Project kick-off: flat AC servo motor, 400 W

Builders of labelling, packing and small assembly machines need a servo motor that fits where a normal one is too long. We will make an AC servo motor with a flange, a keyed shaft and position feedback. Plan for 20,000 a year.

Ratings: 400 W on a 200 V drive, 3000 rpm, 1.3 N m continuous and 3.65 N m for 3 s. It must also run at 5000 rpm with less torque. No holding brake is asked for.

Fixed by the customers' machines:
- Mounting IM B5: 80 mm square flange, 70 h7 spigot 5 mm high, four 5.5 mm holes on a 90 mm circle.
- Shaft end 11 h6, tip 30 mm from the mounting face, key 4 x 4 x 18, M4 centre thread.
- Mini-Universal MATE-N-LOK plugs: four ways for power and earth, six for feedback.
- Feedback over RS-485 from 5 V and at most 0.1 A, 10,000 counts a turn, with the pole position known at switch-on.

Targets:
- At most 75 mm long behind the mounting face.
- Leads aside, the motor may stand out of the 80 mm square on one side only, by at most 15 mm.
- At most 1.5 kg.
- Shaft load of 245 N radial, 15 mm from the mounting face, with 98 N axial either way. Bearings to last 10,000 h under it at 3000 rpm.
- Air of 0 to 40 °C, insulation class B, bolted to an aluminium plate of 170 x 160 x 12 mm.
- IP65, except at the shaft passage and the plugs. Customers must be able to add an oil seal to DIN 3760.

We have our own machining, winding and test shops. Our regular suppliers cover castings, forgings, presswork, extrusions, plastics, rubber, sintered parts, plating, painting, magnets and electronics.

The designer's answer:

**What the shaft and the winding must carry**

Power is 1.3 N m x 314 rad/s = 408 W. The peak torque of 3.65 N m sizes keys and shaft, and the radial load sizes the bearings. The hard limit is 75 mm of length, which must hold two bearings, the winding and the encoder.

**Spending the length on diameter**

Torque is air-gap shear x πD²L/2. A stator bore of 45 mm and a core 23.1 mm long need 1.3 / 7.35e-5 m³ = 18 kPa of shear. A more usual bore of 36 mm at the same shear needs 23.1 x (45/36)² = 36 mm of core. That makes the motor 83 mm long, so the large bore wins.

The winding is one coil on each of twelve teeth, against ten poles. Coils that span several slots must cross each other at the ends. Our coil ends stand about 6.5 mm off the core; twice that at both ends would again give 83 mm.

Both bearing bosses reach inside the coil ends, and the front bearing dips into a recess in the rotor. The motor ends up 70 mm long behind the mounting face.

**Core, coils and magnets**

The core is 66 sheets of M270-35A, 0.35 mm thick, because the field turns over at 3000/60 x 5 = 250 Hz. Each sheet is a closed ring. Separate teeth would take more copper but add joints in the ring that centres both brackets. The closed ring costs a 1.6 mm way between coils for the winding needle.

Each coil has 64 turns of 0.55 mm wire, with four coils in series per phase. I estimate 1.34 N m at 2.5 A and 3.70 N m at 7.1 A, both to be measured. From that constant the back-EMF between lines at 5000 rpm is 0.31 V s x 524 rad/s = 162 V. That is under 200 V before the winding's own drop, whose inductive part must still be worked out.

Ten NdFeB arcs, 3.5 mm thick at the crown, sit between ribs on a sintered steel core. Glass tape in epoxy binds them and leaves a 0.4 mm air gap. At 5000 rpm a 6.5 g magnet at about 20 mm radius pulls 0.0065 x 0.02 x 524² = 36 N. That is 0.16 MPa on its 232 mm² bond, little against the several MPa of warm epoxy.

**Getting 45 W out**

Copper loses 3 x 2.5² x 1.43 Ω x 1.34 (warm) = 36 W. Iron and bearings bring it to about 45 W. Body and mounting plate shed about 0.9 W/K, so the frame settles near 40 + 45/0.9 = 90 °C. That burns skin at a brief touch, so the frame carries a hot-surface sign, a yellow triangle of 15 mm, and our mounting instructions demand a guard that lets air through. Epoxy fills the slots and covers the coil ends, which should hold the winding near 107 °C. It also keeps the live ends off the earthed brackets.

**Three castings clamped on the core**

The body is a front bracket, a short frame and a rear bracket, all in A380. I considered one deep cup for frame and front bracket. Its bearing boss would end 0.9 mm from the core and block the bore, so the stator could not be wound in place from both ends. The open frame is shrunk on first, 0.09 mm tight, and the stator is wound afterwards. A 2 mm key clocks the core and backs up the shrink fit.

The core stands out of the frame by 3.5 mm in front and 1.6 mm behind, and centres each bracket directly. Four M4 x 40 screws tie the stack and enter the front bracket by 8.3 mm. Peak torque puts only 3.65/0.04 = 91 N across all four. At least 1.4 mm of land stays inside each screw hole for liquid sealant.

The three castings weigh about 0.27 kg. In iron they would add some 0.45 kg and break the mass limit.

**Holding the shaft**

The 11 mm end steps up to a 14 mm land, where an oil seal can run and a pulley finds a shoulder. The land is induction-hardened to at least 45 HRC and plunge-ground to Ra 0.4 for the seal's lip. The seal's seat is 7.3 mm deep. A seat 3 mm shallower would shorten the motor as much, but take only a 4 mm seal, and the usual width in DIN 3760 is 7 mm. The front bearing must pass over that land, so it is a 6002 with a 15 mm bore. The rear one is a 6001.

Bearing centres are 36.2 mm apart, and the load hangs 24.3 mm beyond the front one. The front bearing takes 245 x 60.5/36.2 = 409 N and the rear one 164 N. With 5.6 kN of rating, the front lasts (5600/409)³ million turns, or 14,200 h. The rear also takes 98 N of thrust and up to about 75 N of preload. That is equivalent to about 368 N, and 5.1 kN gives about 14,800 h.

The rear bearing is the fixed one. A screwed steel plate clamps its outer ring, and a shoulder and a circlip hold the shaft both ways. Fixing the front one instead would put the frame and front bracket into the encoder's gap. The front bearing floats under a wave washer of 60 N.

The shaft is C45. Bending at the root of the 11 mm end is 245 x 9.5 / 131 mm³ = 18 MPa. Peak torque gives about 30 MPa over the 8.5 mm left beside the keyway. Even doubled for notches, both stay far below what C45 bears: about 250 MPa in reversed bending and 200 MPa in shear.

**10,000 counts in 17.5 mm**

The limit leaves 22.5 mm behind the rear bracket. An enclosed encoder with its own bearings needs about 30 mm with its coupling and a cover. I use an open optical set on the motor's own shaft: a lamp in a moulded base, a glass disc on a brass hub, and a receiver on the board. The disc's 1250 lines are doubled by the receiver and counted four times, which gives 10,000. Commutation tracks give the pole position at switch-on.

The gap from disc to receiver is 0.7 mm; I expect 0.2 to 1.2 mm at worst tolerances. Keys, a pin and dowels clock disc to winding within about 3°. The final test measures the rest and stores it in the board's controller, which isn't in the model yet.

**Leads and water**

Both leads leave on the same side. The three phase cores end in a latching plug that enters through a window in the rear bracket. Its socket sits on a ring-shaped board that joins the coils. Earth has its own screw on bare metal, and slack in that core makes it the last to feel a pull.

A copper ring is crimped on each jacket. The power lead's ring bears on a fork in its outlet. The encoder lead's ring bears on its grommet, which a screwed plate backs. Nitrile seals close cover and outlets, and moulded stops set the squeeze of the cover gasket and the power seal.

**Making 20,000 a year**

This volume carries dies and moulds. Castings have 0.5 mm of stock on turned faces and draft elsewhere. Sheets come from a progressive die, interlocked; the pack is welded and ground outside. The rotor core is pressed with its ribs and keyway. Cover, outlets and encoder base are PBT-GF30. The coil insulators are PPS-GF40, since pins are soldered in them. Shaft and hub are turned, and the shaft is ground once its land is hardened. Neither our shops nor our regular suppliers cover hardening, so a hardening shop must still be found. Bearings, magnets, screws, plugs and optics are bought.

**Assembly and service**

Wind, wire and pot the stator in its frame. Fit the earth lug, rear bearing and clamp plate to the rear bracket, press in the rotor and snap on the circlip. Lower the stator over it on a guide, because the magnets pull hard. Add the front bracket and tie screws, then push in the phase plug and close its outlet. Base, disc, board and cover follow from the back, and the hot-surface sign is stuck on the frame. For service, four screws free the cover, and a loop in the cores lets it lift far enough to unplug the board.

**Check against the brief**

- Continuous 1.3 N m and peak 3.65 N m: to be tested. The estimates exceed them by only 3 % and 1 %.
- 5000 rpm: to be tested.
- Length: met, 70 mm of 75 mm.
- Side: met, 12.3 mm of 15 mm beyond the square, at the power outlet.
- Mass: met, about 1.2 kg of 1.5 kg by adding up the pieces, to be confirmed on the scales.
- Shaft loads: met, by the stresses above.
- Bearing life: about 14,200 h against 10,000 h in fatigue. The grease's life near 90 °C isn't shown, and must be worked out with the bearing maker.
- Flange, shaft end and plugs: met. 80 mm square, spigot 70 h7 x 5, four 5.5 mm holes on 90 mm; 11 h6, tip at 30 mm, key 4 x 4 x 18, M4; four and six ways.
- Class B in 40 °C air: to be tested; 107 °C expected against 130 °C, and 125 °C after 3 s at peak torque (870 J / 49 J/K = 18 K more).
- IP65 with the stated exceptions: to be tested.
- Oil seal: met. The seat takes a seal of 14 x 28 x 7, and the 14 mm land is hardened and ground for its lip.
- Feedback: 10,000 counts and pole position met; the RS-485 link and the 0.1 A limit are missed so far. The board's controller and line driver still have to be chosen and laid out, and their current added to that of lamp and receiver; the model's board doesn't have them yet.

Weak spots still open: on a poorer heat sink than the stated plate the motor must be derated, and no sensor warns of a hot winding. Either a thermistor goes into the coil ends, or the customers must confirm that their drives cut off on overload. The shaft passage is open until a seal is fitted. The power outlet's two screw holes run through the bracket's wall, and only thread lock closes them; screws with a sealing coat on the thread must replace these. The encoder lead's hold depends on rubber and needs a pull test.

design.py (build123d, millimetres) builds the pieces and their assembly, and ends with product, the parts list, where each made piece names the folder of its shop programs. Its other words: bodies: what moves as one, the first standing still; joins: how the copies of a body hold; joints: a tree, each at 0 in the pose drawn; cables: drawn only; order: each copy with the way it comes from, and how far; show: about six seconds of the product at work; in_place: wound, tied or threaded where it sits; yearly: how many are made in a year; spec: the ratings, loads, sizes and flows of such a product; drives: what moves each axis; tolerances: datums, sizes and fits that matter, by piece. Part 1 of 2:

FILE: design.py
"""Flat AC servo motor with an 80 mm flange, a keyed shaft, an optical encoder and two flying leads.

It stands on its encoder cover. The brackets, frame, winding resin, shaft and rotor core keep the motor's z.
"""
import math

from build123d import *


# ---- Levels along the axis
COVER_TOP = 16.3
REAR_BACK = 17.5
BAND_BACK = 35.5
BAND_FRONT = 53.5
FLANGE_FACE = 70
SHAFT_TIP = FLANGE_FACE + 30

# ---- Body section: a circle with a lobe round each tie screw
BODY_R = 40
TIE_ANGLE = 25
TIE_ANGLES = (TIE_ANGLE, 180 - TIE_ANGLE, 180 + TIE_ANGLE, -TIE_ANGLE)
LOBE_R = BODY_R * (1 - math.cos(math.radians(TIE_ANGLE)))
VALLEY_R = 2
TIE_THREAD, TIE_HOLE, TIE_LENGTH = 4, 4.3, 40
TIE_SEAT, TIE_RELIEF_R = 23, 4.8
TIE_CORE_R = (1.8, 1.45)  # cored lead, mouth and tip
STOCK = 0.5  # on the machined faces of castings
DRAFT, CORE_DRAFT = 1, 2
LEAD_IN = 0.4
M3, M3_CORE, M3_CLEAR = 3, 2.5, 3.4

# ---- Front bracket; the 80 mm servo frame, mounted as IM B5 of IEC 60034-7: pilot 70 h7, four holes on a circle of 90
FLANGE_SIDE, FLANGE_T, FLANGE_CORNER = 80, 8, 6
MOUNT_CIRCLE, MOUNT_HOLE = 90, 5.5
PILOT_D, PILOT_TOP = 70, FLANGE_FACE + 5
RIM_INSIDE_D, FACE_FLOOR = 64, 72.5
RING_D, MOUTH_BREAK = 40, 0.2
SEAL_RECESS_D, SEAL_FLOOR = 28, PILOT_TOP - 7.3  # seat to DIN 3760 for the optional oil seal, 14 x 28 x 7
SEAL_LIP_D = 24
FRONT_WEB, FRONT_BOSS_END, FRONT_REGISTER_END = 68.5, 57.9, 62.8
FRONT_RIBS, FRONT_RIB_R, FRONT_RIB_EDGE = 8, 21.9, 60
RIB_W = 2.4

# ---- Bearings, sealed on both sides, as bore, outside, width and the inner ring's outside
FRONT_BEARING, FRONT_BEARING_Z = (15, 32, 9, 20.4), 56.2
REAR_BEARING, REAR_BEARING_Z = (12, 28, 8, 17.1), 20.5
WAVE_OD, WAVE_ID, WAVE_T, WAVE_HIGH, WAVE_FREE = 31.4, 26.6, 0.45, 1.5, 2.6  # 60 N as fitted
WAVE_Z = FRONT_BEARING_Z + FRONT_BEARING[2]
CIRCLIP_T, CIRCLIP_GROOVE_D, CIRCLIP_GROOVE_W = 1, 11.5, 1.1  # DIN 471 12 x 1
RETAINER_D, RETAINER_T, RETAINER_Z = 43, 3.04, REAR_BEARING_Z + REAR_BEARING[2]
RETAINER_CIRCLE, RETAINER_ANGLES = 36, (90, 210, 330)
RETAINER_SEAT_D, RETAINER_SEAT_Z = 6, 20.2
REAR_SHOULDER_D = 24  # also the pilot of the encoder's base

# ---- Rear bracket
REAR_FLOOR, REAR_REGISTER_END, REAR_BOSS_TOP = 21, 25.4, RETAINER_Z - 0.2
REAR_RIB_TOP, SCREW_BOSS_R, SCREW_BOSS_TOP = 23.2, 3.6, 23.6
COVER_THREAD_L, COVER_HOLE_L, COVER_BOSS_TOP = 6, 6.8, 25.3  # blind, so that no water follows the screws, which enter by 4.3
WINDOW_L, WINDOW_W, WINDOW_Z, WINDOW_DEEP = 17, 4.4, 23.4, 7  # passes the phase plug and the earth lug
EARTH_R, EARTH_ANGLE, LUG_HEADING = 21.6, 128, 45
EARTH_BOW, EARTH_BEND_R = (-18.3, 6.8), 4.9  # the earth core's slack lies between the phase socket and the earth screw's boss
EARTH_SEAT, EARTH_SPOT_D = 23.6, 8  # spot-faced, and kept free of paint

# ---- Stator: 12 slots, four coils a phase, in star, 1.43 ohms a phase
TEETH, CORE_D, BORE_D = 12, 72, 45
SHEET_T, SHEETS = 0.35, 66
CORE_FRONT, CORE_L = 57, SHEET_T * SHEETS
CORE_MIDDLE, CORE_BACK = CORE_FRONT - CORE_L / 2, CORE_FRONT - CORE_L
TOOTH_W, SHOE_BACK, YOKE_FACE, SLOT_MOUTH, SLOT_CORNER = 5.6, 23.5, 32.2, 2.6, 0.4
WELD_GROOVE_D, WELD_GROOVE_R = 2.4, 36.5
INTERLOCK_D, INTERLOCK_H, INTERLOCK_R = 1.5, 0.2, 28
PEG_HOLE, PEG_D, PEG_L, PEG_R, PEG_ANGLES = 1.5, 1.56, 5 * SHEET_T, 34, (60, 180, 300)
LINER_T, LINER_CUFF, SADDLE_T = 0.25, 1.5, 1.8
INSULATOR_D, CHEEK_T, CHEEK_H, BOARD_REST_W, BOARD_REST_H = 70.4, 0.9, 5, 3.6, 6.7
SHOE_LIP, YOKE_LIP, PIN_BOSS_R = 4.6, 7.8, 1.35
COIL_INNER, COIL_OUTER = SHOE_BACK + LINER_T, YOKE_FACE - LINER_T
TURNS, WIRE_D = 64, 0.55  # 0.62 over the enamel: 66 % of a coil side's 29.4 mm2
NEEDLE_WAY = 1.6  # the winding needle passes between neighbouring coils
PIN_X, PIN_Y, PIN_D, PIN_L, PIN_FOOT, PIN_KNURL, PIN_HOLE = 33.6, 3, 1, 6.5, 1.8, 1.08, 1.2
STAR_BOARD_BORE, STAR_BOARD_T = 51, 1
STAR_BOARD_Z = CORE_BACK - BOARD_REST_H - STAR_BOARD_T
RESIN_D, RESIN_COVER, RESIN_STEP_Z = 71.2, 0.5, 28.5
PHASE_SOCKET, PHASE_SOCKET_X, PHASE_LEG_X, PHASE_WAYS = (8, 11.2, 4.8), -31.2, 3.9, (-3.5, 0, 3.5)
PHASE_PLUG, PHASE_PLUG_IN, PHASE_WIRE_IN = (13.5, 9.8, 2.9), 6.5, 4
LATCH_L, LATCH_W, LATCH_Z, LATCH_SLIT, LATCH_TIP = 7, 1.8, 0.6, 0.4, 0.8  # a spring arm in each side wall of the phase socket
BARB_L, BARB_W, BARB_H = 1.6, 0.6, 0.4

# ---- Stator frame. The core stands out of it at both ends and centres the brackets; liquid sealant closes the two joints
FRAME_BORE_D = CORE_D - 0.09  # shrunk on at 150 C, 0.08 to 0.12 tight; at 90 C it has lost 0.05 of that
REGISTER_D, FRAME_DRAFT = CORE_D + 0.02, 0.6
SIGN_SIDE, SIGN_T, SIGN_Z = 15, 0.2, (BAND_BACK + BAND_FRONT) / 2  # hot-surface sign, on a flat beside a tie screw's lobe
CORE_KEY_W, CORE_KEY_L, CORE_KEY_R = 2, 10, 35  # DIN 6885; it clocks the core, and takes its torque
CORE_KEYWAY_W, CORE_KEYWAY_R = CORE_KEY_W + 0.05, CORE_KEY_R + CORE_KEY_W + 0.15

# ---- Rotor: 10 poles of arc magnets, which cog by 1 % of the rated torque in 12 slots
POLES, ROTOR_CORE_R, ROTOR_BORE, ROTOR_RECESS_R = 10, 18.3, 16, 16.7
NIB_W, NIB_H = 1.1, 0.7  # a magnet has 0.15 a side between two ribs, and is free at both ends
MAGNET_CROWN, MAGNET_EDGE, MAGNET_HALF_ANGLE, MAGNET_L = 3.5, 3.2, 15.8, 23
ROTOR_D, ROTOR_BACK = BORE_D - 2 * 0.4, CORE_FRONT - MAGNET_L
ROTOR_KEY_W, ROTOR_KEY_L, ROTOR_KEYWAY_R = 3, 16, 9.4  # DIN 6885

# ---- Shaft: end 11 h6, to 30 from the flange face, keyway to DIN 6885
SHAFT_D, SEAL_LAND_D, SEAL_LAND_TOP = 11, 14, PILOT_TOP + 0.5  # a pulley seats on the land's shoulder, clear of the bracket
KEY_W, KEY_L, KEYWAY_DEPTH, KEY_ANGLE = 4, 18, 2.5, -30
KEYWAY_W = KEY_W - 0.03  # P9
END_THREAD, END_THREAD_L = 4, 8
COLLAR_D, COLLAR_Z = 19.5, FRONT_BEARING_Z - 1
ROTOR_SEAT_D = ROTOR_BORE + 0.03
DRIVE_SLOT_W, DRIVE_SLOT_R = ROTOR_KEY_W - 0.02, 6.2  # P9
RELIEF_DEPTH = 0.15  # run-out of the wheel at the bearing shoulders
STUB_D, STUB_END, STUB_ROOT, STUB_THREAD_L = 7.99, 11.5, 18, 7.5
STUB_SLOT_W, STUB_SLOT_R, STUB_SLOT_END = 2.02, 2.8, 13.5

# ---- Encoder
# Keys and a pin clock it: disc to hub, hub to shaft, shaft to magnets; board to base, base to bracket, frame to core. What is left,
# under 3 degrees of the shaft, is measured against the back-EMF at the final test and stored in the board's controller.
HUB_D, HUB_BORE, HUB_BACK, HUB_FRONT = 12, 8, 9, 17
HUB_FLANGE_D, HUB_FLANGE_T = 18, 4.5
HUB_PIN_D, HUB_PIN_L, HUB_PIN_HOLE, HUB_PIN_Z = 2, 6, 1.98, 12.8
TRACK_R, OPTICS_ANGLE = 14.5, 270
LAMP_D, LAMP_H, LAMP_PITCH, LAMP_LEG_R = 4, 2.7, 2.54, 19.2
BOARD_D, BOARD_BORE, BOARD_T, BOARD_FACE = 53, 8, 1.6, 7.8
RECEIVER = (5, 5, 0.9)  # a phased array, which needs no reticle: the lines are 0.073 apart, and it doubles them to 2500 pulses
DISC_GAP = 0.7  # 0.2 to 1.2 with every tolerance of the chain at its worst
DISC_D, DISC_T, DISC_Z = 33, 1, BOARD_FACE + RECEIVER[2] + DISC_GAP
BASE_Z, BASE_WALL, SHROUD_D = REAR_BACK - 2, 1.5, 45
BASE_PILOT_D, BASE_PILOT_L = REAR_SHOULDER_D - 0.08, 1.8
BASE_SCREW_R, BASE_SCREW_ANGLES = 26, (90, 285)  # uneven, so that it goes on one way only
BOARD_SCREW_R, BOARD_SCREW_ANGLES, BOARD_HOLE = 22.5, (0, 120, 240), 2.6
DOWEL_D, DOWEL_HOLE, DOWEL_ANGLES = 2, 2.1, (140, 320)
TAPPING_D, TAPPING_L, TAPPING_PILOT = 2.2, 8, 1.8
SOCKET_X, SOCKET, SOCKET_PITCH = -25, (4.2, 8, 3.4), 1.25

# ---- Encoder cover and its outlet
COVER_BACK, COVER_EDGE_R, COVER_INSET = 1, 2.5, 0.1
COVER_PAD_R = 28  # the middle of the back is raised
COVER_WALL, COVER_ROOM_R = 2.2, 37.4
COVER_CIRCLE, COVER_ANGLES = 70, (45, 135, 225, 315)
COVER_POCKET_R, COVER_SEAT = 3.1, 3.8
COVER_STOP_D = 5.6  # bears on the bracket and sets the gasket's squeeze
GASKET_T, GASKET_BORE, GASKET_HOLE = 1.5, 60.6, COVER_STOP_D + 0.1  # free thickness, 1.2 as fitted
OUTLET_W, OUTLET_SCREW_Y = 24, 8.7
SLANT, SLANT_X, SLANT_Z = 26, -44, 10.9
PLATE_T, PLATE_FOOT, PLATE_CREST = 3, (-6.4, 6.6), (-4.5, 5)
OUTLET_ROOM_X, OUTLET_CORING = 38, ((-7.5, 5.6, 6.6), (0, 6.4, 3.6), (7.5, 5.6, 6.6))
BUSH_D, BUSH_SEAT_L, BUSH_L = 9, 3, 3.5

# ---- Power outlet, from the middle of its foot; it is of plastic, so it needs no earth
POWER_X, POWER_Z = -40.45, 31
POWER_L, POWER_H, POWER_WALL, POWER_DRAFT = 22.6, 11.8, 2, 3
POWER_SLOPE, POWER_FLANK = ((-11, 5.8), (-1.8, POWER_H)), ((11.9, 2.5), (8.6, POWER_H))
POWER_SEAT, POWER_POCKET_R, POWER_POCKET_EDGE = 3.5, 3.2, 0.4
POWER_CABLE_H = 4.35
POWER_SKIRT, POWER_RECESS = 1, 0.85  # the seal lies between two skirts
POWER_STOP_D, POWER_STOP_L = 5.6, 0.55  # bear on the bracket and set the seal's squeeze
POWER_GASKET_T, POWER_SEAL_Z = 1.8, -0.75  # free thickness, 1.4 as fitted
POWER_BUSH_X, POWER_FORK_T = 5, 1.8  # the lead's clamp ring bears on the fork

# ---- Leads; the plugs are Mini-Universal MATE-N-LOK
CABLE_D, POWER_CORE_D, SIGNAL_CORE_D = 6.3, 1.6, 1.1
CLAMP_RING_D, CLAMP_RING_L, CLAMP_SEAT_D = 7.6, 2.5, 7.7
JACKET_SPARE = 1.5  # the power lead's jacket stands out of its clamp ring, and keeps the cores off it
PLUG_PITCH, PLUG_BODY_L, PLUG_L, CONTACT_Z = 4.14, 11.5, 23.6, 3
POWER_SLEEVE, ENCODER_SLEEVE = (14, 7, 4.1), (18.5, 17.5, 3.5)  # on the jacket, on the cores, bore there


def polar(r, angle, about=(0, 0)):
    return (about[0] + r * math.cos(math.radians(angle)), about[1] + r * math.sin(math.radians(angle)))


def lean(height, angle):
    return height * math.tan(math.radians(angle))


def ring_of(r, angles):
    return [polar(r, a) for a in angles]


TIES = ring_of(BODY_R, TIE_ANGLES)
MOUNTS = ring_of(MOUNT_CIRCLE / 2, (45, 135, 225, 315))
COVER_SCREWS = ring_of(COVER_CIRCLE / 2, COVER_ANGLES)
RETAINER_SCREWS = ring_of(RETAINER_CIRCLE / 2, RETAINER_ANGLES)
BASE_SCREWS = ring_of(BASE_SCREW_R, BASE_SCREW_ANGLES)
BOARD_SCREWS = ring_of(BOARD_SCREW_R, BOARD_SCREW_ANGLES)
OUTLET_SCREWS = [(0, -OUTLET_SCREW_Y), (0, OUTLET_SCREW_Y)]
EARTH = polar(EARTH_R, EARTH_ANGLE)
BOARD_DOWELS = ring_of(BOARD_SCREW_R, DOWEL_ANGLES)
REAR_RIB_ANGLES = (30, 210, 330, *BASE_SCREW_ANGLES)
TOOTH_ANGLES = [k * 360 / TEETH for k in range(TEETH)]
SLOT_ANGLES = [a + 180 / TEETH for a in TOOTH_ANGLES]
WELD_GROOVES, INTERLOCKS = ring_of(WELD_GROOVE_R, TOOTH_ANGLES[1::2]), ring_of(INTERLOCK_R, TOOTH_ANGLES[1::2])
INSULATOR_PEGS = ring_of(PEG_R, PEG_ANGLES)
PINS = [polar(side * PIN_Y, a + 90, polar(PIN_X, a)) for a in TOOTH_ANGLES for side in (-1, 1)]
PHASE_PADS = [(PHASE_SOCKET_X + PHASE_LEG_X, y) for y in PHASE_WAYS]
SLANT_PLANE = Plane((SLANT_X, 0, SLANT_Z), x_dir=(math.sin(math.radians(SLANT)), 0, math.cos(math.radians(SLANT))),
                    z_dir=(-math.cos(math.radians(SLANT)), 0, math.sin(math.radians(SLANT))))
POWER_PLANE = Plane((POWER_X, 0, POWER_Z), x_dir=(0, 0, 1), z_dir=(-1, 0, 0))


# ======== Sketches

def profile(corners, plane=Plane.XZ):
    """A polygon through (u, v) or (u, v, corner radius); on XZ it is a half section to revolve."""
    with BuildSketch() as flat:
        with BuildLine():
            Polyline(*[c[:2] for c in corners], close=True)
        make_face()
        for c in corners:
            if len(c) == 3:
                fillet(flat.vertices().sort_by_distance((*c[:2], 0))[0], c[2])
    face = flat.face()
    return plane * (face if face.normal_at().Z > 0 else -face)


def body_section(z, inset=0.0, valley=True):
    """The body's outline at height z. The lead side is flat; the other side follows the circle between its lobes."""
    big, small = BODY_R - inset, LOBE_R - inset
    lobe, back_lobe = TIES[:2]
    flank = 2 * TIE_ANGLE
    reach = big + VALLEY_R
    turn = math.degrees(math.acos((reach**2 + BODY_R**2 - (small + VALLEY_R) ** 2) / (2 * reach * BODY_R)))
    hollow = polar(reach, TIE_ANGLE - turn)
    onto_lobe = math.degrees(math.atan2(hollow[1] - lobe[1], hollow[0] - lobe[0])) if valley else 0
    flip = lambda p: (p[0], -p[1])
    with BuildSketch() as section:
        with BuildLine() as edge:
            if valley:
                RadiusArc(polar(big, TIE_ANGLE - turn), polar(small, onto_lobe, lobe), VALLEY_R)
            CenterArc(lobe, small, onto_lobe, flank - onto_lobe)
            Line(polar(small, flank, lobe), polar(big, flank))
            CenterArc((0, 0), big, flank, 180 - 2 * flank)
            Line(polar(big, 180 - flank), polar(small, 180 - flank, back_lobe))
            CenterArc(back_lobe, small, 180 - flank, flank)
            mirror(edge.line, Plane.XZ)
            Line(polar(small, 180, back_lobe), flip(polar(small, 180, back_lobe)))
            if valley:
                CenterArc((0, 0), big, turn - TIE_ANGLE, 2 * (TIE_ANGLE - turn))
            else:
                Line(polar(small, 0, lobe), flip(polar(small, 0, lobe)))
        make_face()
    face = section.face()
    return Pos(0, 0, z) * (face if face.normal_at().Z > 0 else -face)


def pegs(places, z0, r0, z1, r1=None):
    """Upright cones or cylinders at the places, r0 at height z0 and r1 at z1."""
    (z0, r0), (z1, r1) = sorted([(z0, r0), (z1, r1 or r0)])
    one = Solid.make_cylinder(r0, z1 - z0) if r0 == r1 else Solid.make_cone(r0, r1, z1 - z0)
    return [Pos(*p, z0) * one for p in places]


def tube(outside, inside, length, z=0.0):
    with BuildPart() as part:
        with BuildSketch(Plane.XY.offset(z)):
            Circle(outside / 2)
            Circle(inside / 2, mode=Mode.SUBTRACT)
        extrude(amount=length)
    return part.part


# ======== Brackets and frame: A380 die castings, turned along these lines of (r, z)

FRONT_REGISTER = [(REGISTER_D / 2 + LEAD_IN, BAND_FRONT), (REGISTER_D / 2, BAND_FRONT + LEAD_IN), (REGISTER_D / 2, FRONT_REGISTER_END)]
FRONT_BORE = [(FRONT_BEARING[1] / 2 + LEAD_IN, FRONT_BOSS_END), (FRONT_BEARING[1] / 2, FRONT_BOSS_END + LEAD_IN),
              (FRONT_BEARING[1] / 2, WAVE_Z + WAVE_HIGH), (SEAL_LIP_D / 2, WAVE_Z + WAVE_HIGH), (SEAL_LIP_D / 2, SEAL_FLOOR + 1)]
SEAL_SEAT = [(SEAL_RECESS_D / 2 + LEAD_IN, PILOT_TOP), (SEAL_RECESS_D / 2, PILOT_TOP - LEAD_IN), (SEAL_RECESS_D / 2, SEAL_FLOOR)]
FRONT_PILOT = [(PILOT_D / 2 - LEAD_IN, PILOT_TOP), (PILOT_D / 2, PILOT_TOP - LEAD_IN), (PILOT_D / 2, FLANGE_FACE)]


def front_casting():
    top, under, end = FLANGE_FACE + STOCK, FLANGE_FACE - FLANGE_T, BAND_FRONT - STOCK
    bore, shoulder = FRONT_BEARING[1] / 2 - STOCK, WAVE_Z + WAVE_HIGH - STOCK
    register, lip, seal = REGISTER_D / 2 - STOCK, SEAL_LIP_D / 2 - STOCK, SEAL_RECESS_D / 2 - STOCK
    with BuildPart() as part:
        with BuildSketch(Plane.XY.offset(top)):
            RectangleRounded(FLANGE_SIDE, FLANGE_SIDE, FLANGE_CORNER)
        extrude(amount=under - top, taper=DRAFT)
        fillet(part.edges().group_by(Axis.Z)[0], 1)
        extrude(body_section(under + 1.5, inset=0.17), amount=end - under - 1.5, taper=DRAFT)
        # Pilot rim, sunk face and centre ring
        revolve(profile([(0, top), (PILOT_D / 2 + STOCK + 0.15, top), (PILOT_D / 2 + STOCK, PILOT_TOP),
                         (RIM_INSIDE_D / 2 + 0.2, PILOT_TOP, 0.5), (RIM_INSIDE_D / 2 - 0.2, FACE_FLOOR, 1),
                         (RING_D / 2 + 0.2, FACE_FLOOR, 0.8), (RING_D / 2 - 0.1, PILOT_TOP, 0.8), (0, PILOT_TOP)]), Axis.Z)
        # Room for the coil ends round the bearing boss
        revolve(profile([(0, end), (register + 0.1, end), (register - 0.2, FRONT_WEB - 2, 1.5), (register - 2.2, FRONT_WEB, 2),
                         (bore + 4.3, FRONT_WEB, 1.5), (bore + 3.8, FRONT_BOSS_END, 0.6), (bore + 0.1, FRONT_BOSS_END), (bore - 0.3, shoulder),
                         (lip - 0.1, shoulder), (lip + 0.1, SEAL_FLOOR + STOCK), (seal - 0.2, SEAL_FLOOR + STOCK), (seal, PILOT_TOP), (0, PILOT_TOP)]),
                Axis.Z, mode=Mode.SUBTRACT)
        with BuildSketch(Plane.XY.offset(FRONT_WEB + 0.5)):
            with PolarLocations(FRONT_RIB_R, FRONT_RIBS):
                Rectangle(4, RIB_W, align=(Align.MAX, Align.CENTER))
        extrude(amount=FRONT_RIB_EDGE - FRONT_WEB - 0.5, taper=3)
        add(pegs(MOUNTS, top, MOUNT_HOLE / 2 - 0.25, under, MOUNT_HOLE / 2 - 0.55), mode=Mode.SUBTRACT)
        add(pegs(TIES, end, 1.55, top, 1.25), mode=Mode.SUBTRACT)
    return part.part


def make_front_bracket():
    with BuildPart() as part:
        add(front_casting())
        revolve(profile([(0, BAND_FRONT - 1), (BODY_R + 5, BAND_FRONT - 1), (BODY_R + 5, BAND_FRONT), *FRONT_REGISTER,
                         (BORE_D / 2, FRONT_REGISTER_END), (BORE_D / 2, FRONT_BOSS_END), *FRONT_BORE[:-1], (SEAL_LIP_D / 2, SEAL_FLOOR),
                         *SEAL_SEAT[::-1], (0, PILOT_TOP)]), Axis.Z, mode=Mode.SUBTRACT)
        revolve(profile([(FRONT_PILOT[0][0], PILOT_TOP + 1), *FRONT_PILOT, (FLANGE_SIDE, FLANGE_FACE), (FLANGE_SIDE, PILOT_TOP + 1)]),
                Axis.Z, mode=Mode.SUBTRACT)
        for places, d in ((MOUNTS, MOUNT_HOLE), (TIES, TIE_THREAD)):
            add(pegs(places, BAND_FRONT, d / 2, FLANGE_FACE), mode=Mode.SUBTRACT)
            add(pegs(places, FLANGE_FACE - MOUTH_BREAK, d / 2, FLANGE_FACE, d / 2 + MOUTH_BREAK), mode=Mode.SUBTRACT)
    return part.part


FRAME_REAR_MOUTH = [(FRAME_BORE_D / 2 + 0.3, BAND_BACK), (FRAME_BORE_D / 2, BAND_BACK + 0.3)]
FRAME_FRONT_MOUTH = [(FRAME_BORE_D / 2 + 0.3, BAND_FRONT), (FRAME_BORE_D / 2, BAND_FRONT - 0.3)]


def frame_casting():
    top, under, bore = BAND_FRONT + STOCK, BAND_BACK - STOCK, FRAME_BORE_D / 2 - STOCK
    with BuildPart() as part:
        extrude(body_section(top), amount=under - top, taper=FRAME_DRAFT)
        add(pegs([(0, 0)], under, bore + 0.2, top, bore - 0.3), mode=Mode.SUBTRACT)
        add(pegs(TIES, top, TIE_CORE_R[0], under, TIE_CORE_R[1]), mode=Mode.SUBTRACT)
    return part.part


def make_stator_frame():
    far = BODY_R + 5
    with BuildPart() as part:
        add(frame_casting())
        revolve(profile([(0, BAND_BACK - 1), (far, BAND_BACK - 1), (far, BAND_BACK), *FRAME_REAR_MOUTH, *FRAME_FRONT_MOUTH[::-1],
                         (far, BAND_FRONT), (far, BAND_FRONT + 1), (0, BAND_FRONT + 1)]), Axis.Z, mode=Mode.SUBTRACT)
        add(pegs(TIES, BAND_BACK, TIE_HOLE / 2, BAND_FRONT), mode=Mode.SUBTRACT)
        with Locations((0, 0, BAND_BACK)):
            Box(CORE_KEYWAY_R, CORE_KEYWAY_W, BAND_FRONT - BAND_BACK, align=(Align.MIN, Align.CENTER, Align.MIN), mode=Mode.SUBTRACT)
    return part.part


REAR_REGISTER = [(REGISTER_D / 2 + LEAD_IN, BAND_BACK), (REGISTER_D / 2, BAND_BACK - LEAD_IN), (REGISTER_D / 2, REAR_REGISTER_END)]
REAR_BORE = [(REAR_BEARING[1] / 2 + LEAD_IN, REAR_BOSS_TOP), (REAR_BEARING[1] / 2, REAR_BOSS_TOP - LEAD_IN), (REAR_BEARING[1] / 2, REAR_BEARING_Z),
             (REAR_SHOULDER_D / 2, REAR_BEARING_Z)]
ENCODER_PILOT = [(REAR_SHOULDER_D / 2 + 0.3, REAR_BACK), (REAR_SHOULDER_D / 2, REAR_BACK + 0.3)]
REAR_ROOM_R = REGISTER_D / 2 - STOCK


def rear_casting():
    top, under, boss = BAND_BACK + STOCK, REAR_BACK - STOCK, REAR_BOSS_TOP + STOCK
    bore, hole = REAR_BEARING[1] / 2 - STOCK, REAR_SHOULDER_D / 2 - STOCK
    root = REAR_FLOOR - 0.5
    with BuildPart() as part:
        extrude(body_section(top, inset=0.05), amount=under - top, taper=DRAFT)
        # Room for the coil ends and wires
        revolve(profile([(REAR_ROOM_R + 0.1, top), (REAR_ROOM_R - 0.35, REAR_FLOOR, 1.5), (17.4, REAR_FLOOR, 1.2), (17, boss), (0, boss), (0, top)]),
                Axis.Z, mode=Mode.SUBTRACT)
        with BuildSketch(Plane.XY.offset(root)):
            with Locations([Rot(Z=a) * Pos(26.2, 0) for a in REAR_RIB_ANGLES]):
                Rectangle(19.6, RIB_W)
            with Locations(Rot(Z=EARTH_ANGLE) * Pos(EARTH_R - SCREW_BOSS_R, 0)):
                Rectangle(4, 2 * RIB_W)
        extrude(amount=REAR_RIB_TOP - root, taper=3)
        add(pegs(RETAINER_SCREWS, root, SCREW_BOSS_R + 0.1, boss, SCREW_BOSS_R - 0.3))
        add(pegs(COVER_SCREWS, root, SCREW_BOSS_R + 0.2, COVER_BOSS_TOP, SCREW_BOSS_R))
        add(pegs(BASE_SCREWS, root, SCREW_BOSS_R + 0.2, SCREW_BOSS_TOP, SCREW_BOSS_R))
        add(pegs([EARTH], root, SCREW_BOSS_R + 0.2, EARTH_SEAT + STOCK, SCREW_BOSS_R))
        with BuildPart():
            add(pegs(TIES, root, TIE_RELIEF_R + 1.9, TIE_SEAT + 1.6, TIE_RELIEF_R + 1.6))
            add(pegs([(0, 0)], root, REAR_ROOM_R + 1, top), mode=Mode.INTERSECT)
        revolve(profile([(0, boss), (bore + 0.1, boss), (bore - 0.2, REAR_BEARING_Z + STOCK), (hole - 0.15, REAR_BEARING_Z + STOCK),
                         (hole + 0.15, under), (0, under)]), Axis.Z, mode=Mode.SUBTRACT)
        # Reliefs for the tie screws' heads
        add(pegs(TIES, under, TIE_RELIEF_R + 0.1, TIE_SEAT, TIE_RELIEF_R - 0.1), mode=Mode.SUBTRACT)
        add(pegs(TIES, top, TIE_CORE_R[0], TIE_SEAT, TIE_CORE_R[1]), mode=Mode.SUBTRACT)
    return part.part


def make_rear_bracket():
    far = BODY_R + 5
    with BuildPart() as part:
        add(rear_casting())
        revolve(profile([(0, BAND_BACK + 1), (far, BAND_BACK + 1), (far, BAND_BACK), *REAR_REGISTER, (BORE_D / 2, REAR_REGISTER_END), (BORE_D / 2, REAR_BOSS_TOP),
                         *REAR_BORE, *ENCODER_PILOT[::-1], (far, REAR_BACK), (far, REAR_BACK - 1), (0, REAR_BACK - 1)]), Axis.Z, mode=Mode.SUBTRACT)
        add(pegs([EARTH], EARTH_SEAT, EARTH_SPOT_D / 2, REAR_REGISTER_END), mode=Mode.SUBTRACT)
        add(pegs(TIES, TIE_SEAT, TIE_HOLE / 2, BAND_BACK), mode=Mode.SUBTRACT)
        add(pegs(RETAINER_SCREWS, REAR_BACK, M3_CLEAR / 2, REAR_BOSS_TOP), mode=Mode.SUBTRACT)
        add(pegs(RETAINER_SCREWS, REAR_BACK, RETAINER_SEAT_D / 2, RETAINER_SEAT_Z), mode=Mode.SUBTRACT)
        add(pegs([*BASE_SCREWS, EARTH], REAR_BACK, M3 / 2, SCREW_BOSS_TOP), mode=Mode.SUBTRACT)
        add(pegs(COVER_SCREWS, REAR_BACK, M3 / 2, REAR_BACK + COVER_THREAD_L), mode=Mode.SUBTRACT)
        add(pegs(COVER_SCREWS, REAR_BACK, M3_CORE / 2, REAR_BACK + COVER_HOLE_L), mode=Mode.SUBTRACT)
        # Window and screws of the power outlet
        with BuildSketch(POWER_PLANE):
            with Locations((WINDOW_Z - POWER_Z, 0)):
                SlotOverall(WINDOW_L, WINDOW_W, rotation=90)
            with Locations(OUTLET_SCREWS):
                Circle(M3 / 2)
        extrude(amount=POWER_X + BODY_R - WINDOW_DEEP, mode=Mode.SUBTRACT)
    return part.part


# ======== Stator

def slot_corners(inset=0.0):
    """One slot, lying along +x between two teeth, open into the bore."""
    beside = lambda x: polar(TOOTH_W / 2 + inset, 90 - 180 / TEETH, polar(x, -180 / TEETH))
    pitch, shoe, yoke, mouth = math.radians(180 / TEETH), SHOE_BACK + inset, YOKE_FACE - inset, SLOT_MOUTH / 2 - inset
    lower = [((shoe - mouth * math.sin(pitch)) / math.cos(pitch), -mouth), beside(shoe), beside(yoke)]
    corners = [*lower, (yoke / math.cos(pitch), 0), *[(x, -y) for x, y in lower[::-1]]]
    return [(BORE_D / 2 - 1.5, -mouth), *[c if inset else (*c, SLOT_CORNER) for c in corners], (BORE_D / 2 - 1.5, mouth)]


KEY_NOTCH = [(x, side * CORE_KEYWAY_W / 2) for x, side in ((CORE_KEY_R, 1), (CORE_KEY_R, -1), (CORE_KEYWAY_R, -1), (CORE_KEYWAY_R, 1))]


def make_stator_lamination():
    with BuildPart() as part:
        with BuildSketch():
            Circle(CORE_D / 2)
            Circle(BORE_D / 2, mode=Mode.SUBTRACT)
            with PolarLocations(0, TEETH, SLOT_ANGLES[0]):
                add(profile(slot_corners(), Plane.XY), mode=Mode.SUBTRACT)
            with Locations(WELD_GROOVES):
                Circle(WELD_GROOVE_D / 2, mode=Mode.SUBTRACT)
            with Locations(INSULATOR_PEGS):
                Circle(PEG_HOLE / 2, mode=Mode.SUBTRACT)
            add(profile(KEY_NOTCH, Plane.XY), mode=Mode.SUBTRACT)
        extrude(amount=SHEET_T)
        # Half-sheared interlocks, by which the die stacks the sheets into a pack
        add(pegs(INTERLOCKS, SHEET_T, INTERLOCK_D / 2, SHEET_T + INTERLOCK_H))
        add(pegs(INTERLOCKS, 0, INTERLOCK_D / 2, INTERLOCK_H), mode=Mode.SUBTRACT)
    return part.part


def make_slot_liner():
    """Folded paper, about the middle of the core. Its lips line the slot's mouth out to the bore, and its cuffs stand out at both ends."""
    with BuildPart() as part:
        with BuildSketch():
            add(profile(slot_corners(), Plane.XY))
            add(profile(slot_corners(LINER_T), Plane.XY), mode=Mode.SUBTRACT)
            Circle(BORE_D / 2, mode=Mode.SUBTRACT)
        extrude(amount=CORE_L / 2 + LINER_CUFF, both=True)
    return part.part


def yoke_ring():
    with BuildSketch() as plan:
        Circle(INSULATOR_D / 2)
        RegularPolygon(YOKE_FACE, TEETH, major_radius=False, rotation=SLOT_ANGLES[0], mode=Mode.SUBTRACT)
    return plan.sketch


def cheeks():
    """The walls either side of each coil's end, and the bosses of its pins."""
    with BuildSketch() as plan:
        with PolarLocations(SHOE_BACK - CHEEK_T / 2, TEETH):
            Rectangle(CHEEK_T, 2 * SHOE_LIP)
        with PolarLocations(YOKE_FACE + CHEEK_T / 2, TEETH):
            Rectangle(CHEEK_T, 2 * YOKE_LIP)
        with Locations(PINS):
            Circle(PIN_BOSS_R)
    return plan.sketch


def board_rests():
    with BuildSketch() as plan:
        with PolarLocations(YOKE_FACE + CHEEK_T / 2, TEETH):
            Rectangle(CHEEK_T, BOARD_REST_W)
    return plan.sketch


COIL_CORE = (TOOTH_W + 2 * LINER_T, CORE_L + 2 * SADDLE_T, SADDLE_T - LINER_CUFF)


def coil_build(x):
    return lean(x, 180 / TEETH) - NEEDLE_WAY / 2 / math.cos(math.pi / TEETH) - COIL_CORE[0] / 2


def coil_outside(inner=COIL_INNER, outer=COIL_OUTER):
    with BuildPart() as part:
        for x in (inner, outer):
            with BuildSketch(Plane.YZ.offset(x)):
                RectangleRounded(COIL_CORE[0] + 2 * coil_build(x), COIL_CORE[1] + 2 * coil_build(x), COIL_CORE[2] + coil_build(x))
        loft(ruled=True)
    return part.part


def coil_tails():
    """Both ends of a coil, led over the outer cheek and wrapped round the pins."""
    wrap = -CORE_L / 2 - CHEEK_H
    with BuildPart() as part:
        with BuildSketch(Plane.YZ.offset(COIL_OUTER - 1)):
            with Locations((-PIN_Y, wrap - WIRE_D), (PIN_Y, wrap - WIRE_D)):
                Circle(WIRE_D / 2)
        extrude(amount=PIN_X - COIL_OUTER + 1)
        add(pegs(PINS[:2], wrap, PIN_D / 2 + WIRE_D, wrap - 2 * WIRE_D))
    return part.part


def make_insulator_ring():
    """Caps all the teeth at one end of the core, whose face is at z = 0. Its saddles lie between the liners' cuffs, and three pegs hold it."""
    with BuildPart() as part:
        with Locations((0, 0, SADDLE_T / 2)):
            with PolarLocations((SHOE_BACK + YOKE_FACE) / 2, TEETH):
                Box(YOKE_FACE - SHOE_BACK + 1, TOOTH_W, SADDLE_T)
        fillet([e for e in part.edges().group_by(Axis.Z)[-1] if e.length > TOOTH_W + 1], 1)
        extrude(yoke_ring(), amount=SADDLE_T)
        extrude(cheeks(), amount=CHEEK_H, taper=0.5)
        extrude(board_rests(), amount=BOARD_REST_H, taper=0.5)
        add(pegs(PINS, PIN_FOOT, PIN_D / 2, CHEEK_H), mode=Mode.SUBTRACT)
        add(pegs(INTERLOCKS, 0, INTERLOCK_D / 2 + 0.25, INTERLOCK_H + 0.1), mode=Mode.SUBTRACT)
        add(pegs(INSULATOR_PEGS, 0, PEG_D / 2, -PEG_L))
        chamfer(part.edges().group_by(Axis.Z)[0], 0.2)
    return part.part


def make_coil():
    """Wound on the tooth along +x, about the middle of the core."""
    with BuildPart() as part:
        add(coil_outside())
        with BuildSketch(Plane.YZ.offset(COIL_INNER)):
            RectangleRounded(*COIL_CORE)
        extrude(amount=COIL_OUTER - COIL_INNER, mode=Mode.SUBTRACT)
        add(coil_tails())
        add(pegs(PINS[:2], -CORE_L, PIN_D / 2 + 0.02, 0), mode=Mode.SUBTRACT)
    return part.part


def make_winding_resin():
    """Cast under vacuum round a mandrel. It fills the slots out to the bore, and covers coil ends, connection board and pins against the earthed brackets."""
    outer, inner, step = RESIN_D / 2, BORE_D / 2, STAR_BOARD_BORE / 2 - RESIN_COVER
    front, back, tips = CORE_FRONT + SADDLE_T + coil_build(YOKE_FACE) + RESIN_COVER, STAR_BOARD_Z - RESIN_COVER, CORE_BACK - PIN_FOOT - PIN_L
    with BuildPart() as part:
        revolve(profile([(inner, CORE_FRONT), (outer, CORE_FRONT), (outer, front - 2.2), (outer - 2, front), (inner, front)]), Axis.Z)
        revolve(profile([(inner, CORE_BACK), (outer, CORE_BACK), (outer, back), (step, back), (step, RESIN_STEP_Z), (inner, RESIN_STEP_Z)]), Axis.Z)
        add(pegs(PINS, tips - RESIN_COVER, PIN_D / 2 + RESIN_COVER, back))
        with BuildSketch(Plane.XY.offset(CORE_BACK)):
            with PolarLocations(0, TEETH, SLOT_ANGLES[0]):
                add(profile(slot_corners(), Plane.XY))
            Circle(inner, mode=Mode.SUBTRACT)
        extrude(amount=CORE_L)
        for plan, high in ((yoke_ring(), SADDLE_T), (cheeks(), CHEEK_H), (board_rests(), BOARD_REST_H)):
            extrude(Pos(0, 0, CORE_MIDDLE) * plan, amount=CORE_L / 2 + high, both=True, mode=Mode.SUBTRACT)
        with Locations((0, 0, CORE_MIDDLE)):
            with PolarLocations(0, TEETH):
                add(coil_outside(SHOE_BACK, YOKE_FACE), mode=Mode.SUBTRACT)
                add(coil_tails(), mode=Mode.SUBTRACT)
            with PolarLocations(0, TEETH, SLOT_ANGLES[0]):
                add(make_slot_liner(), mode=Mode.SUBTRACT)
        add(tube(INSULATOR_D, STAR_BOARD_BORE, STAR_BOARD_T, STAR_BOARD_Z), mode=Mode.SUBTRACT)
        add(pegs(PINS, tips, PIN_D / 2, CORE_BACK), mode=Mode.SUBTRACT)
        with Locations((PHASE_SOCKET_X, 0, WINDOW_Z)):
            add(make_phase_socket(), mode=Mode.SUBTRACT)
    return part.part


def make_terminal_pin():
    """The ribs of its foot bite into the insulator."""
    with BuildPart() as part:
        Cylinder(PIN_D / 2, PIN_L, align=(Align.CENTER, Align.CENTER, Align.MAX))
        chamfer(part.edges().filter_by(GeomType.CIRCLE), 0.15)
        with BuildSketch(Plane.XY.offset(-0.5)):
            with PolarLocations(0, 3, angular_range=180):
                Rectangle(PIN_KNURL, 0.12)
        extrude(amount=-2.5)
    return part.part


def make_connection_board():
    with BuildPart() as part:
        add(tube(INSULATOR_D, STAR_BOARD_BORE, STAR_BOARD_T))
        add(pegs([*PINS, *PHASE_PADS], 0, PIN_HOLE / 2, STAR_BOARD_T), mode=Mode.SUBTRACT)
    return part.part


def phase_section(spare=0.0):
    """Two bevelled corners key the phase plug in its socket."""
    y, z, bevel = PHASE_PLUG[1] / 2 + spare, PHASE_PLUG[2] / 2 + spare, 0.8
    return profile([(-y, z), (-y, bevel - z), (bevel - y, -z), (y - bevel, -z), (y, bevel - z), (y, z)], Plane.YZ)


def make_phase_socket():
    """It hangs under the connection board. The middle of its mouth is the origin, and faces -x and the bracket's window."""
    top = STAR_BOARD_Z - WINDOW_Z
    with BuildPart() as part:
        with Locations((0, 0, top)):
            Box(*PHASE_SOCKET, align=(Align.MIN, Align.CENTER, Align.MAX))
        extrude(phase_section(0.05), amount=PHASE_PLUG_IN, dir=(1, 0, 0), mode=Mode.SUBTRACT)
        # Two slits free each latch arm, and its window takes the plug's barb
        with BuildSketch(*[Plane.XZ.offset(side * PHASE_SOCKET[1] / 2) for side in (-1, 1)]):
            with Locations([(0, LATCH_Z + side * (LATCH_W + LATCH_SLIT) / 2) for side in (-1, 1)]):
                SlotOverall(2 * LATCH_L, LATCH_SLIT)
            with Locations((LATCH_TIP, LATCH_Z)):
                Rectangle(BARB_L + 0.2, BARB_W + 0.2, align=(Align.MIN, Align.CENTER))
        extrude(amount=1, both=True, mode=Mode.SUBTRACT)
        add(pegs([(PHASE_LEG_X, y) for y in PHASE_WAYS], top, PIN_D / 2, top + STAR_BOARD_T + 0.5))
    return part.part


def make_phase_plug():
    """A barb on each side latches in an arm of the socket, and lets go at a firm pull."""
    side, tail = PHASE_PLUG[1] / 2, PHASE_PLUG_IN - PHASE_PLUG[0]
    with BuildPart() as part:
        extrude(Pos(tail, 0) * phase_section(), amount=PHASE_PLUG[0], dir=(1, 0, 0))
        heel = LATCH_TIP - 0.05
        barb = [(heel, side), (heel + BARB_H, side + BARB_H), (heel + BARB_L, side)]
        extrude(profile([*barb, *[(x, -y) for x, y in barb[::-1]]], Plane.XY.offset(LATCH_Z)), amount=BARB_W / 2, both=True)
        with BuildSketch(Plane.YZ.offset(tail)):
            with Locations([(y, 0) for y in PHASE_WAYS]):
                Circle(POWER_CORE_D / 2 + 0.1)
        extrude(amount=PHASE_WIRE_IN, mode=Mode.SUBTRACT)
    return part.part


# ======== Rotor

SHAFT_OUTPUT = [(SHAFT_D / 2 - 0.5, SHAFT_TIP), (SHAFT_D / 2, SHAFT_TIP - 0.5), (SHAFT_D / 2, SEAL_LAND_TOP, 0.8),
                (SEAL_LAND_D / 2 - 0.3, SEAL_LAND_TOP), (SEAL_LAND_D / 2, SEAL_LAND_TOP - 0.3), (SEAL_LAND_D / 2, WAVE_Z + 1),
                (FRONT_BEARING[0] / 2, WAVE_Z + 0.2), (FRONT_BEARING[0] / 2, FRONT_BEARING_Z), (COLLAR_D / 2, FRONT_BEARING_Z)]
SHAFT_REAR = [(STUB_D / 2 - LEAD_IN, STUB_END), (STUB_D / 2, STUB_END + LEAD_IN), (STUB_D / 2, STUB_ROOT),
              (REAR_BEARING[0] / 2 - LEAD_IN, STUB_ROOT), (REAR_BEARING[0] / 2, STUB_ROOT + LEAD_IN), (REAR_BEARING[0] / 2, RETAINER_Z),
              (ROTOR_SEAT_D / 2 - LEAD_IN, RETAINER_Z), (ROTOR_SEAT_D / 2, RETAINER_Z + 1.2), (ROTOR_SEAT_D / 2, COLLAR_Z), (COLLAR_D / 2, COLLAR_Z)]
KEYWAY_END, DRIVE_SLOT_END = SHAFT_TIP - KEY_L, COLLAR_Z - 2
TAP_RUN_OUT = 1.6
SHAFT_GROOVES = [(FRONT_BEARING[0] - 2 * RELIEF_DEPTH, FRONT_BEARING_Z), (REAR_BEARING[0] - 2 * RELIEF_DEPTH, RETAINER_Z - CIRCLIP_GROOVE_W),
                 (CIRCLIP_GROOVE_D, REAR_BEARING_Z - CIRCLIP_GROOVE_W)]


def make_shaft():
    with BuildPart() as part:
        revolve(profile([(0, SHAFT_TIP), *SHAFT_OUTPUT, *SHAFT_REAR[::-1], (0, STUB_END)]), Axis.Z)
        add([tube(COLLAR_D, d, CIRCLIP_GROOVE_W, z) for d, z in SHAFT_GROOVES], mode=Mode.SUBTRACT)
        # Tapped ends
        for end, way, d, core, deep in ((SHAFT_TIP, -1, END_THREAD, 3.3, END_THREAD_L), (STUB_END, 1, M3, M3_CORE, STUB_THREAD_L)):
            floor = deep + TAP_RUN_OUT
            revolve(profile([(r, end + way * z) for r, z in ((0, 0), (d / 2, 0), (d / 2, deep), (core / 2, deep), (core / 2, floor), (0, floor + 0.3 * core))]),
                    Axis.Z, mode=Mode.SUBTRACT)
        # In one line: the keyway, the slot of the rotor's key, and that of the encoder hub's pin
        for floor, width, start, stop in ((SHAFT_D / 2 - KEYWAY_DEPTH, KEYWAY_W, KEYWAY_END, SHAFT_TIP + KEY_W), (DRIVE_SLOT_R, DRIVE_SLOT_W, RETAINER_Z - 2, DRIVE_SLOT_END),
                                          (STUB_SLOT_R, STUB_SLOT_W, STUB_END - 2, STUB_SLOT_END)):
            with BuildSketch(Plane.YZ.offset(floor)):
                with Locations((0, (start + stop) / 2)):
                    SlotCenterToCenter(stop - start, width, rotation=90)
            extrude(amount=COLLAR_D / 2, mode=Mode.SUBTRACT)
    return part.part


def parallel_key(side, length):
    with BuildPart() as part:
        Box(length, side, side, align=(Align.CENTER, Align.CENTER, Align.MIN))
        chamfer(part.edges(), 0.2)
    return part.part


def make_key():
    return parallel_key(KEY_W, KEY_L)


def make_rotor_key():
    return parallel_key(ROTOR_KEY_W, ROTOR_KEY_L)


def make_core_key():
    return parallel_key(CORE_KEY_W, CORE_KEY_L)


def rotor_outline():
    with BuildSketch() as plan:
        Circle(ROTOR_CORE_R)
        with PolarLocations(ROTOR_CORE_R, POLES, 180 / POLES):
            RectangleRounded(2 * NIB_H, NIB_W, 0.25)
    return plan.sketch


def rotor_hole(bore):
    with BuildSketch() as plan:
        Circle(bore / 2)
        RectangleRounded(ROTOR_KEYWAY_R, ROTOR_KEY_W + 0.04, 0.2, align=(Align.MIN, Align.CENTER))
    return plan.sketch

def make_rotor_core(bore=ROTOR_BORE):
    """Ribs set the magnets' places, and the front bearing dips into its recess. The rotor is balanced by drilling into its rear face."""
    with BuildPart() as part:
        with BuildSketch(Plane.XY.offset(ROTOR_BACK)):
            add(rotor_outline())
            add(rotor_hole(bore), mode=Mode.SUBTRACT)
        extrude(amount=MAGNET_L)
        revolve(profile([(0, CORE_FRONT), (ROTOR_RECESS_R, CORE_FRONT), (ROTOR_RECESS_R - 0.25, COLLAR_Z, 0.4), (ROTOR_BORE / 2 + LEAD_IN, COLLAR_Z),
                         (ROTOR_BORE / 2, COLLAR_Z - LEAD_IN), (0, COLLAR_Z - LEAD_IN)]), Axis.Z, mode=Mode.SUBTRACT)
    return part.part


def magnet_crown(angle):
    return [polar(ROTOR_CORE_R + t, angle + a) for t, a in ((MAGNET_EDGE, -MAGNET_HALF_ANGLE), (MAGNET_CROWN, 0), (MAGNET_EDGE, MAGNET_HALF_ANGLE))]


def make_magnet():
    crown, seat = magnet_crown(0), ring_of(ROTOR_CORE_R, (-MAGNET_HALF_ANGLE, 0, MAGNET_HALF_ANGLE))
    with BuildPart() as part:
        with BuildSketch():
            with BuildLine():
                ThreePointArc(*crown)
                ThreePointArc(*seat)
                Line(seat[0], crown[0])
                Line(seat[2], crown[2])
            make_face()
        extrude(amount=MAGNET_L, dir=(0, 0, 1))
    return part.part


def make_magnet_wrap():
    """Glass tape and epoxy, which fill the valleys between the magnets and are turned round after curing."""
    crowns = [magnet_crown(k * 360 / POLES) for k in range(POLES)]
    with BuildPart() as part:
        with BuildSketch():
            Circle(ROTOR_D / 2)
            with BuildLine():
                for last, crown in zip(crowns[-1:] + crowns, crowns):
                    Line(last[2], crown[0])
                    ThreePointArc(*crown)
            make_face(mode=Mode.SUBTRACT)
        extrude(amount=MAGNET_L)
    return part.part


# ======== Bearings and what holds them

def bearing_inner(bore, outside, width, land):
    """The inner ring, with its raceway."""
    ball, pitch = 0.3 * (outside - bore), (outside + bore) / 4
    with BuildPart() as part:
        add(tube(land, bore, width))
        chamfer(part.edges().filter_by(GeomType.CIRCLE).group_by(SortBy.RADIUS)[0], 0.3)
        with Locations((0, 0, width / 2)):
            Torus(pitch, ball / 2 + 0.04, mode=Mode.SUBTRACT)
    return part.part


def bearing_outer(bore, outside, width, land):
    """The outer ring with its seals."""
    ball, pitch = 0.3 * (outside - bore), (outside + bore) / 4
    with BuildPart() as part:
        add(tube(outside, outside + bore - land, width))
        chamfer(part.edges().filter_by(GeomType.CIRCLE).group_by(SortBy.RADIUS)[-1], 0.3)
        add(tube(outside - 1, land + 0.2, 0.6, 0.3))
        add(tube(outside - 1, land + 0.2, 0.6, width - 0.9))
        with Locations((0, 0, width / 2)):
            Torus(pitch, ball / 2)
    return part.part


def make_front_bearing_inner():
    return bearing_inner(*FRONT_BEARING)


def make_front_bearing_outer():
    return bearing_outer(*FRONT_BEARING)


def make_rear_bearing_inner():
    return bearing_inner(*REAR_BEARING)


def make_rear_bearing_outer():
    return bearing_outer(*REAR_BEARING)


def make_wave_washer():
    wave = (WAVE_HIGH - WAVE_T) / 2
    rim = lambda d: Edge.make_spline([(*polar(d / 2, a), wave + wave * math.cos(math.radians(3 * a))) for a in range(0, 360, 10)], periodic=True)
    with BuildPart() as part:
        extrude(Face.make_surface_from_curves(rim(WAVE_ID), rim(WAVE_OD)), amount=WAVE_T, dir=(0, 0, 1))
    return part.part


def make_circlip():
    inner, back, lug, gap, wide, hole = CIRCLIP_GROOVE_D / 2, 1.8, 3.3, 3.3, 3.4, 1.7
    across = (gap + wide) / 2
    down = math.sqrt((inner + lug - hole) ** 2 - across**2)
    with BuildPart() as part:
        with BuildSketch():
            with Locations((0, 0.2 * back)):
                Circle(inner + 0.8 * back)
            with Locations((-across, -0.6 * inner), (across, -0.6 * inner)):
                Rectangle(wide, inner + lug, align=(Align.CENTER, Align.MAX))
            Circle(inner + lug, mode=Mode.INTERSECT)
            Circle(inner, mode=Mode.SUBTRACT)
            Rectangle(gap, inner + 2 * lug, align=(Align.CENTER, Align.MAX), mode=Mode.SUBTRACT)
            with Locations((-across, -down), (across, -down)):
                Circle(hole / 2, mode=Mode.SUBTRACT)
        extrude(amount=CIRCLIP_T)
    return part.part


def make_bearing_retainer():
    with BuildPart() as part:
        add(tube(RETAINER_D, REAR_SHOULDER_D, RETAINER_T))
        add(pegs(RETAINER_SCREWS, 0, M3 / 2, RETAINER_T), mode=Mode.SUBTRACT)
    return part.part


# ======== Encoder

HUB_FLANGE_Z = DISC_Z + DISC_T
HUB_NOSE = [(HUB_D / 2 - 0.3, HUB_BACK), (HUB_D / 2, HUB_BACK + 0.3), (HUB_D / 2, HUB_FLANGE_Z), (HUB_FLANGE_D / 2, HUB_FLANGE_Z)]
HUB_SLEEVE = [(HUB_D / 2 - 0.3, HUB_FRONT), (HUB_D / 2, HUB_FRONT - 0.3), (HUB_D / 2, HUB_FLANGE_Z + HUB_FLANGE_T), (HUB_FLANGE_D / 2, HUB_FLANGE_Z + HUB_FLANGE_T)]
HUB_SOCKET = [(HUB_BORE / 2 + 0.3, HUB_FRONT), (HUB_BORE / 2, HUB_FRONT - 0.3), (HUB_BORE / 2, STUB_END), (M3_CLEAR / 2, STUB_END)]


def make_encoder_hub():
    with BuildPart() as part:
        revolve(profile([(M3_CLEAR / 2, HUB_BACK), *HUB_NOSE, *HUB_SLEEVE[::-1], *HUB_SOCKET]), Axis.Z)
        with BuildSketch(Plane.YZ):
            with Locations((0, HUB_PIN_Z)):
                Circle(HUB_PIN_HOLE / 2)
        extrude(amount=HUB_FLANGE_D, mode=Mode.SUBTRACT)
    return part.part


def make_hub_pin():
    with BuildPart() as part:
        Cylinder(HUB_PIN_D / 2, HUB_PIN_L, align=(Align.CENTER, Align.CENTER, Align.MIN))
        chamfer(part.edges().filter_by(GeomType.CIRCLE), 0.2)
    return part.part


def make_code_disc():
    """Its bore leaves room to centre the tracks on the hub's bore, to 0.01 under a microscope, with the index over the pin."""
    return tube(DISC_D, HUB_D + 0.1, DISC_T)


def make_encoder_base():
    """A piloted plate that shuts the bearing off, a shroud round the disc, the lamp's socket, and three posts and two dowels for the board."""
    shroud, pilot, end = SHROUD_D / 2, BASE_PILOT_D / 2, REAR_BACK + BASE_PILOT_L
    with BuildPart() as part:
        with BuildSketch(Plane.XY.offset(BASE_Z)):
            Circle(BOARD_SCREW_R + 2.8)
            with Locations([Rot(Z=a) * Pos(BASE_SCREW_R - 2, 0) for a in BASE_SCREW_ANGLES]):
                SlotCenterToCenter(4, 7.6)
            Circle(HUB_D / 2 + 0.75, mode=Mode.SUBTRACT)
            with Locations(BASE_SCREWS):
                Circle(M3_CLEAR / 2, mode=Mode.SUBTRACT)
        extrude(amount=REAR_BACK - BASE_Z)
        # Room for the earth screw's tip
        add(pegs([EARTH], REAR_BACK - 0.8, M3_CLEAR / 2 + 0.2, REAR_BACK), mode=Mode.SUBTRACT)
        revolve(profile([(pilot, REAR_BACK), (pilot, end - 0.3), (pilot - 0.3, end), (pilot - BASE_WALL + 0.1, end), (pilot - BASE_WALL, REAR_BACK)]), Axis.Z)
        revolve(profile([(shroud, BASE_Z), (shroud - 0.1, BOARD_FACE), (shroud - BASE_WALL + 0.1, BOARD_FACE), (shroud - BASE_WALL, BASE_Z)]), Axis.Z)
        add(pegs(BOARD_SCREWS, BASE_Z, 2.5, BOARD_FACE, 2.4))
        add(pegs(BOARD_SCREWS, BOARD_FACE, TAPPING_PILOT / 2 + 0.03, BASE_Z - 0.3, TAPPING_PILOT / 2 - 0.04), mode=Mode.SUBTRACT)
        add(pegs(BOARD_DOWELS, BASE_Z, 1.4, BOARD_FACE, 1.3))
        add(pegs(BOARD_DOWELS, BOARD_FACE, DOWEL_D / 2, BOARD_FACE - BOARD_T - 0.4))
        chamfer(part.edges().group_by(Axis.Z)[0], 0.3)
        with BuildSketch(Plane.XY.offset(BASE_Z).rotated((0, 0, OPTICS_ANGLE))):
            with Locations((TRACK_R, 0)):
                Circle(LAMP_D / 2 + 1.3)
                Circle(LAMP_D / 2 + 0.05, mode=Mode.SUBTRACT)
                Rectangle(LAMP_D, LAMP_PITCH + 0.8, align=(Align.MIN, Align.CENTER), mode=Mode.SUBTRACT)
        extrude(amount=-2.2)
    return part.part


def make_encoder_lamp():
    """It shines toward -z; its legs go round the disc's rim to the board."""
    out, down = LAMP_LEG_R - TRACK_R, BASE_Z - BOARD_FACE + BOARD_T + 0.8
    with BuildPart() as part:
        Cylinder(LAMP_D / 2, LAMP_H, align=(Align.CENTER, Align.CENTER, Align.MAX))
        fillet(part.edges().sort_by(Axis.Z)[0], 1)
        for y in (-LAMP_PITCH / 2, LAMP_PITCH / 2):
            with BuildLine() as leg:
                FilletPolyline((1, y, -0.6), (out, y, -0.6), (out, y, -down), radius=0.8)
            with BuildSketch(Plane((1, y, -0.6), z_dir=(1, 0, 0))):
                Circle(0.25)
            sweep(path=leg.wire())
    return part.part


def make_receiver():
    """A leadless package of 32 pads, with a glass lid."""
    with BuildPart() as part:
        Box(*RECEIVER, align=(Align.CENTER, Align.CENTER, Align.MIN))
    return part.part


LAMP_LEGS = [polar(side * LAMP_PITCH / 2, OPTICS_ANGLE + 90, polar(LAMP_LEG_R, OPTICS_ANGLE)) for side in (-1, 1)]
LAMP_HOLE = 0.8


def make_encoder_board():
    """It lies turned over about x, with its parts toward the cover."""
    over = lambda places: [(x, -y) for x, y in places]
    with BuildPart() as part:
        add(tube(BOARD_D, BOARD_BORE, BOARD_T))
        for places, d in ((BOARD_SCREWS, BOARD_HOLE), (BOARD_DOWELS, DOWEL_HOLE), (LAMP_LEGS, LAMP_HOLE)):
            add(pegs(over(places), 0, d / 2, BOARD_T), mode=Mode.SUBTRACT)
    return part.part


def make_board_socket():
    """PicoBlade, five ways, side entry; its mouth is at x = 0 and faces -x."""
    with BuildPart() as part:
        Box(*SOCKET, align=(Align.MIN, Align.CENTER, Align.MIN))
        with Locations((1, 0)):
            Box(2.2, SOCKET[1] + 3.4, 0.3, align=(Align.MIN, Align.CENTER, Align.MIN))
        with Locations((0, 0, 0.5)):
            Box(SOCKET[0] - 1, SOCKET[1] - 1.2, SOCKET[2] - 1, align=(Align.MIN, Align.CENTER, Align.MIN), mode=Mode.SUBTRACT)
            with Locations((0, 0, SOCKET[2] - 1)):
                Box(2, 2, 1, align=(Align.MIN, Align.CENTER, Align.MIN), mode=Mode.SUBTRACT)
    return part.part


def make_board_plug():
    with BuildPart() as part:
        with Locations((SOCKET[0] - 1, 0, 0.5)):
            Box(4.7, SOCKET[1] - 1.18, SOCKET[2] - 1, align=(Align.MAX, Align.CENTER, Align.MIN))
        with Locations((-1.5, 0, SOCKET[2] - 0.5)):
            Box(3.3, 1.8, 0.5, align=(Align.MIN, Align.CENTER, Align.MIN))
    return part.part


# ======== Encoder cover, outlets and seals

def screw_pocket(r, centre, angle, plane):
    """A round pocket that is open toward the angle."""
    with BuildSketch(plane) as pocket:
        with Locations(Pos(*centre) * Rot(Z=angle)):
            Circle(r)
            Rectangle(3 * r, 2 * r, align=(Align.MIN, Align.CENTER))
    return pocket.sketch
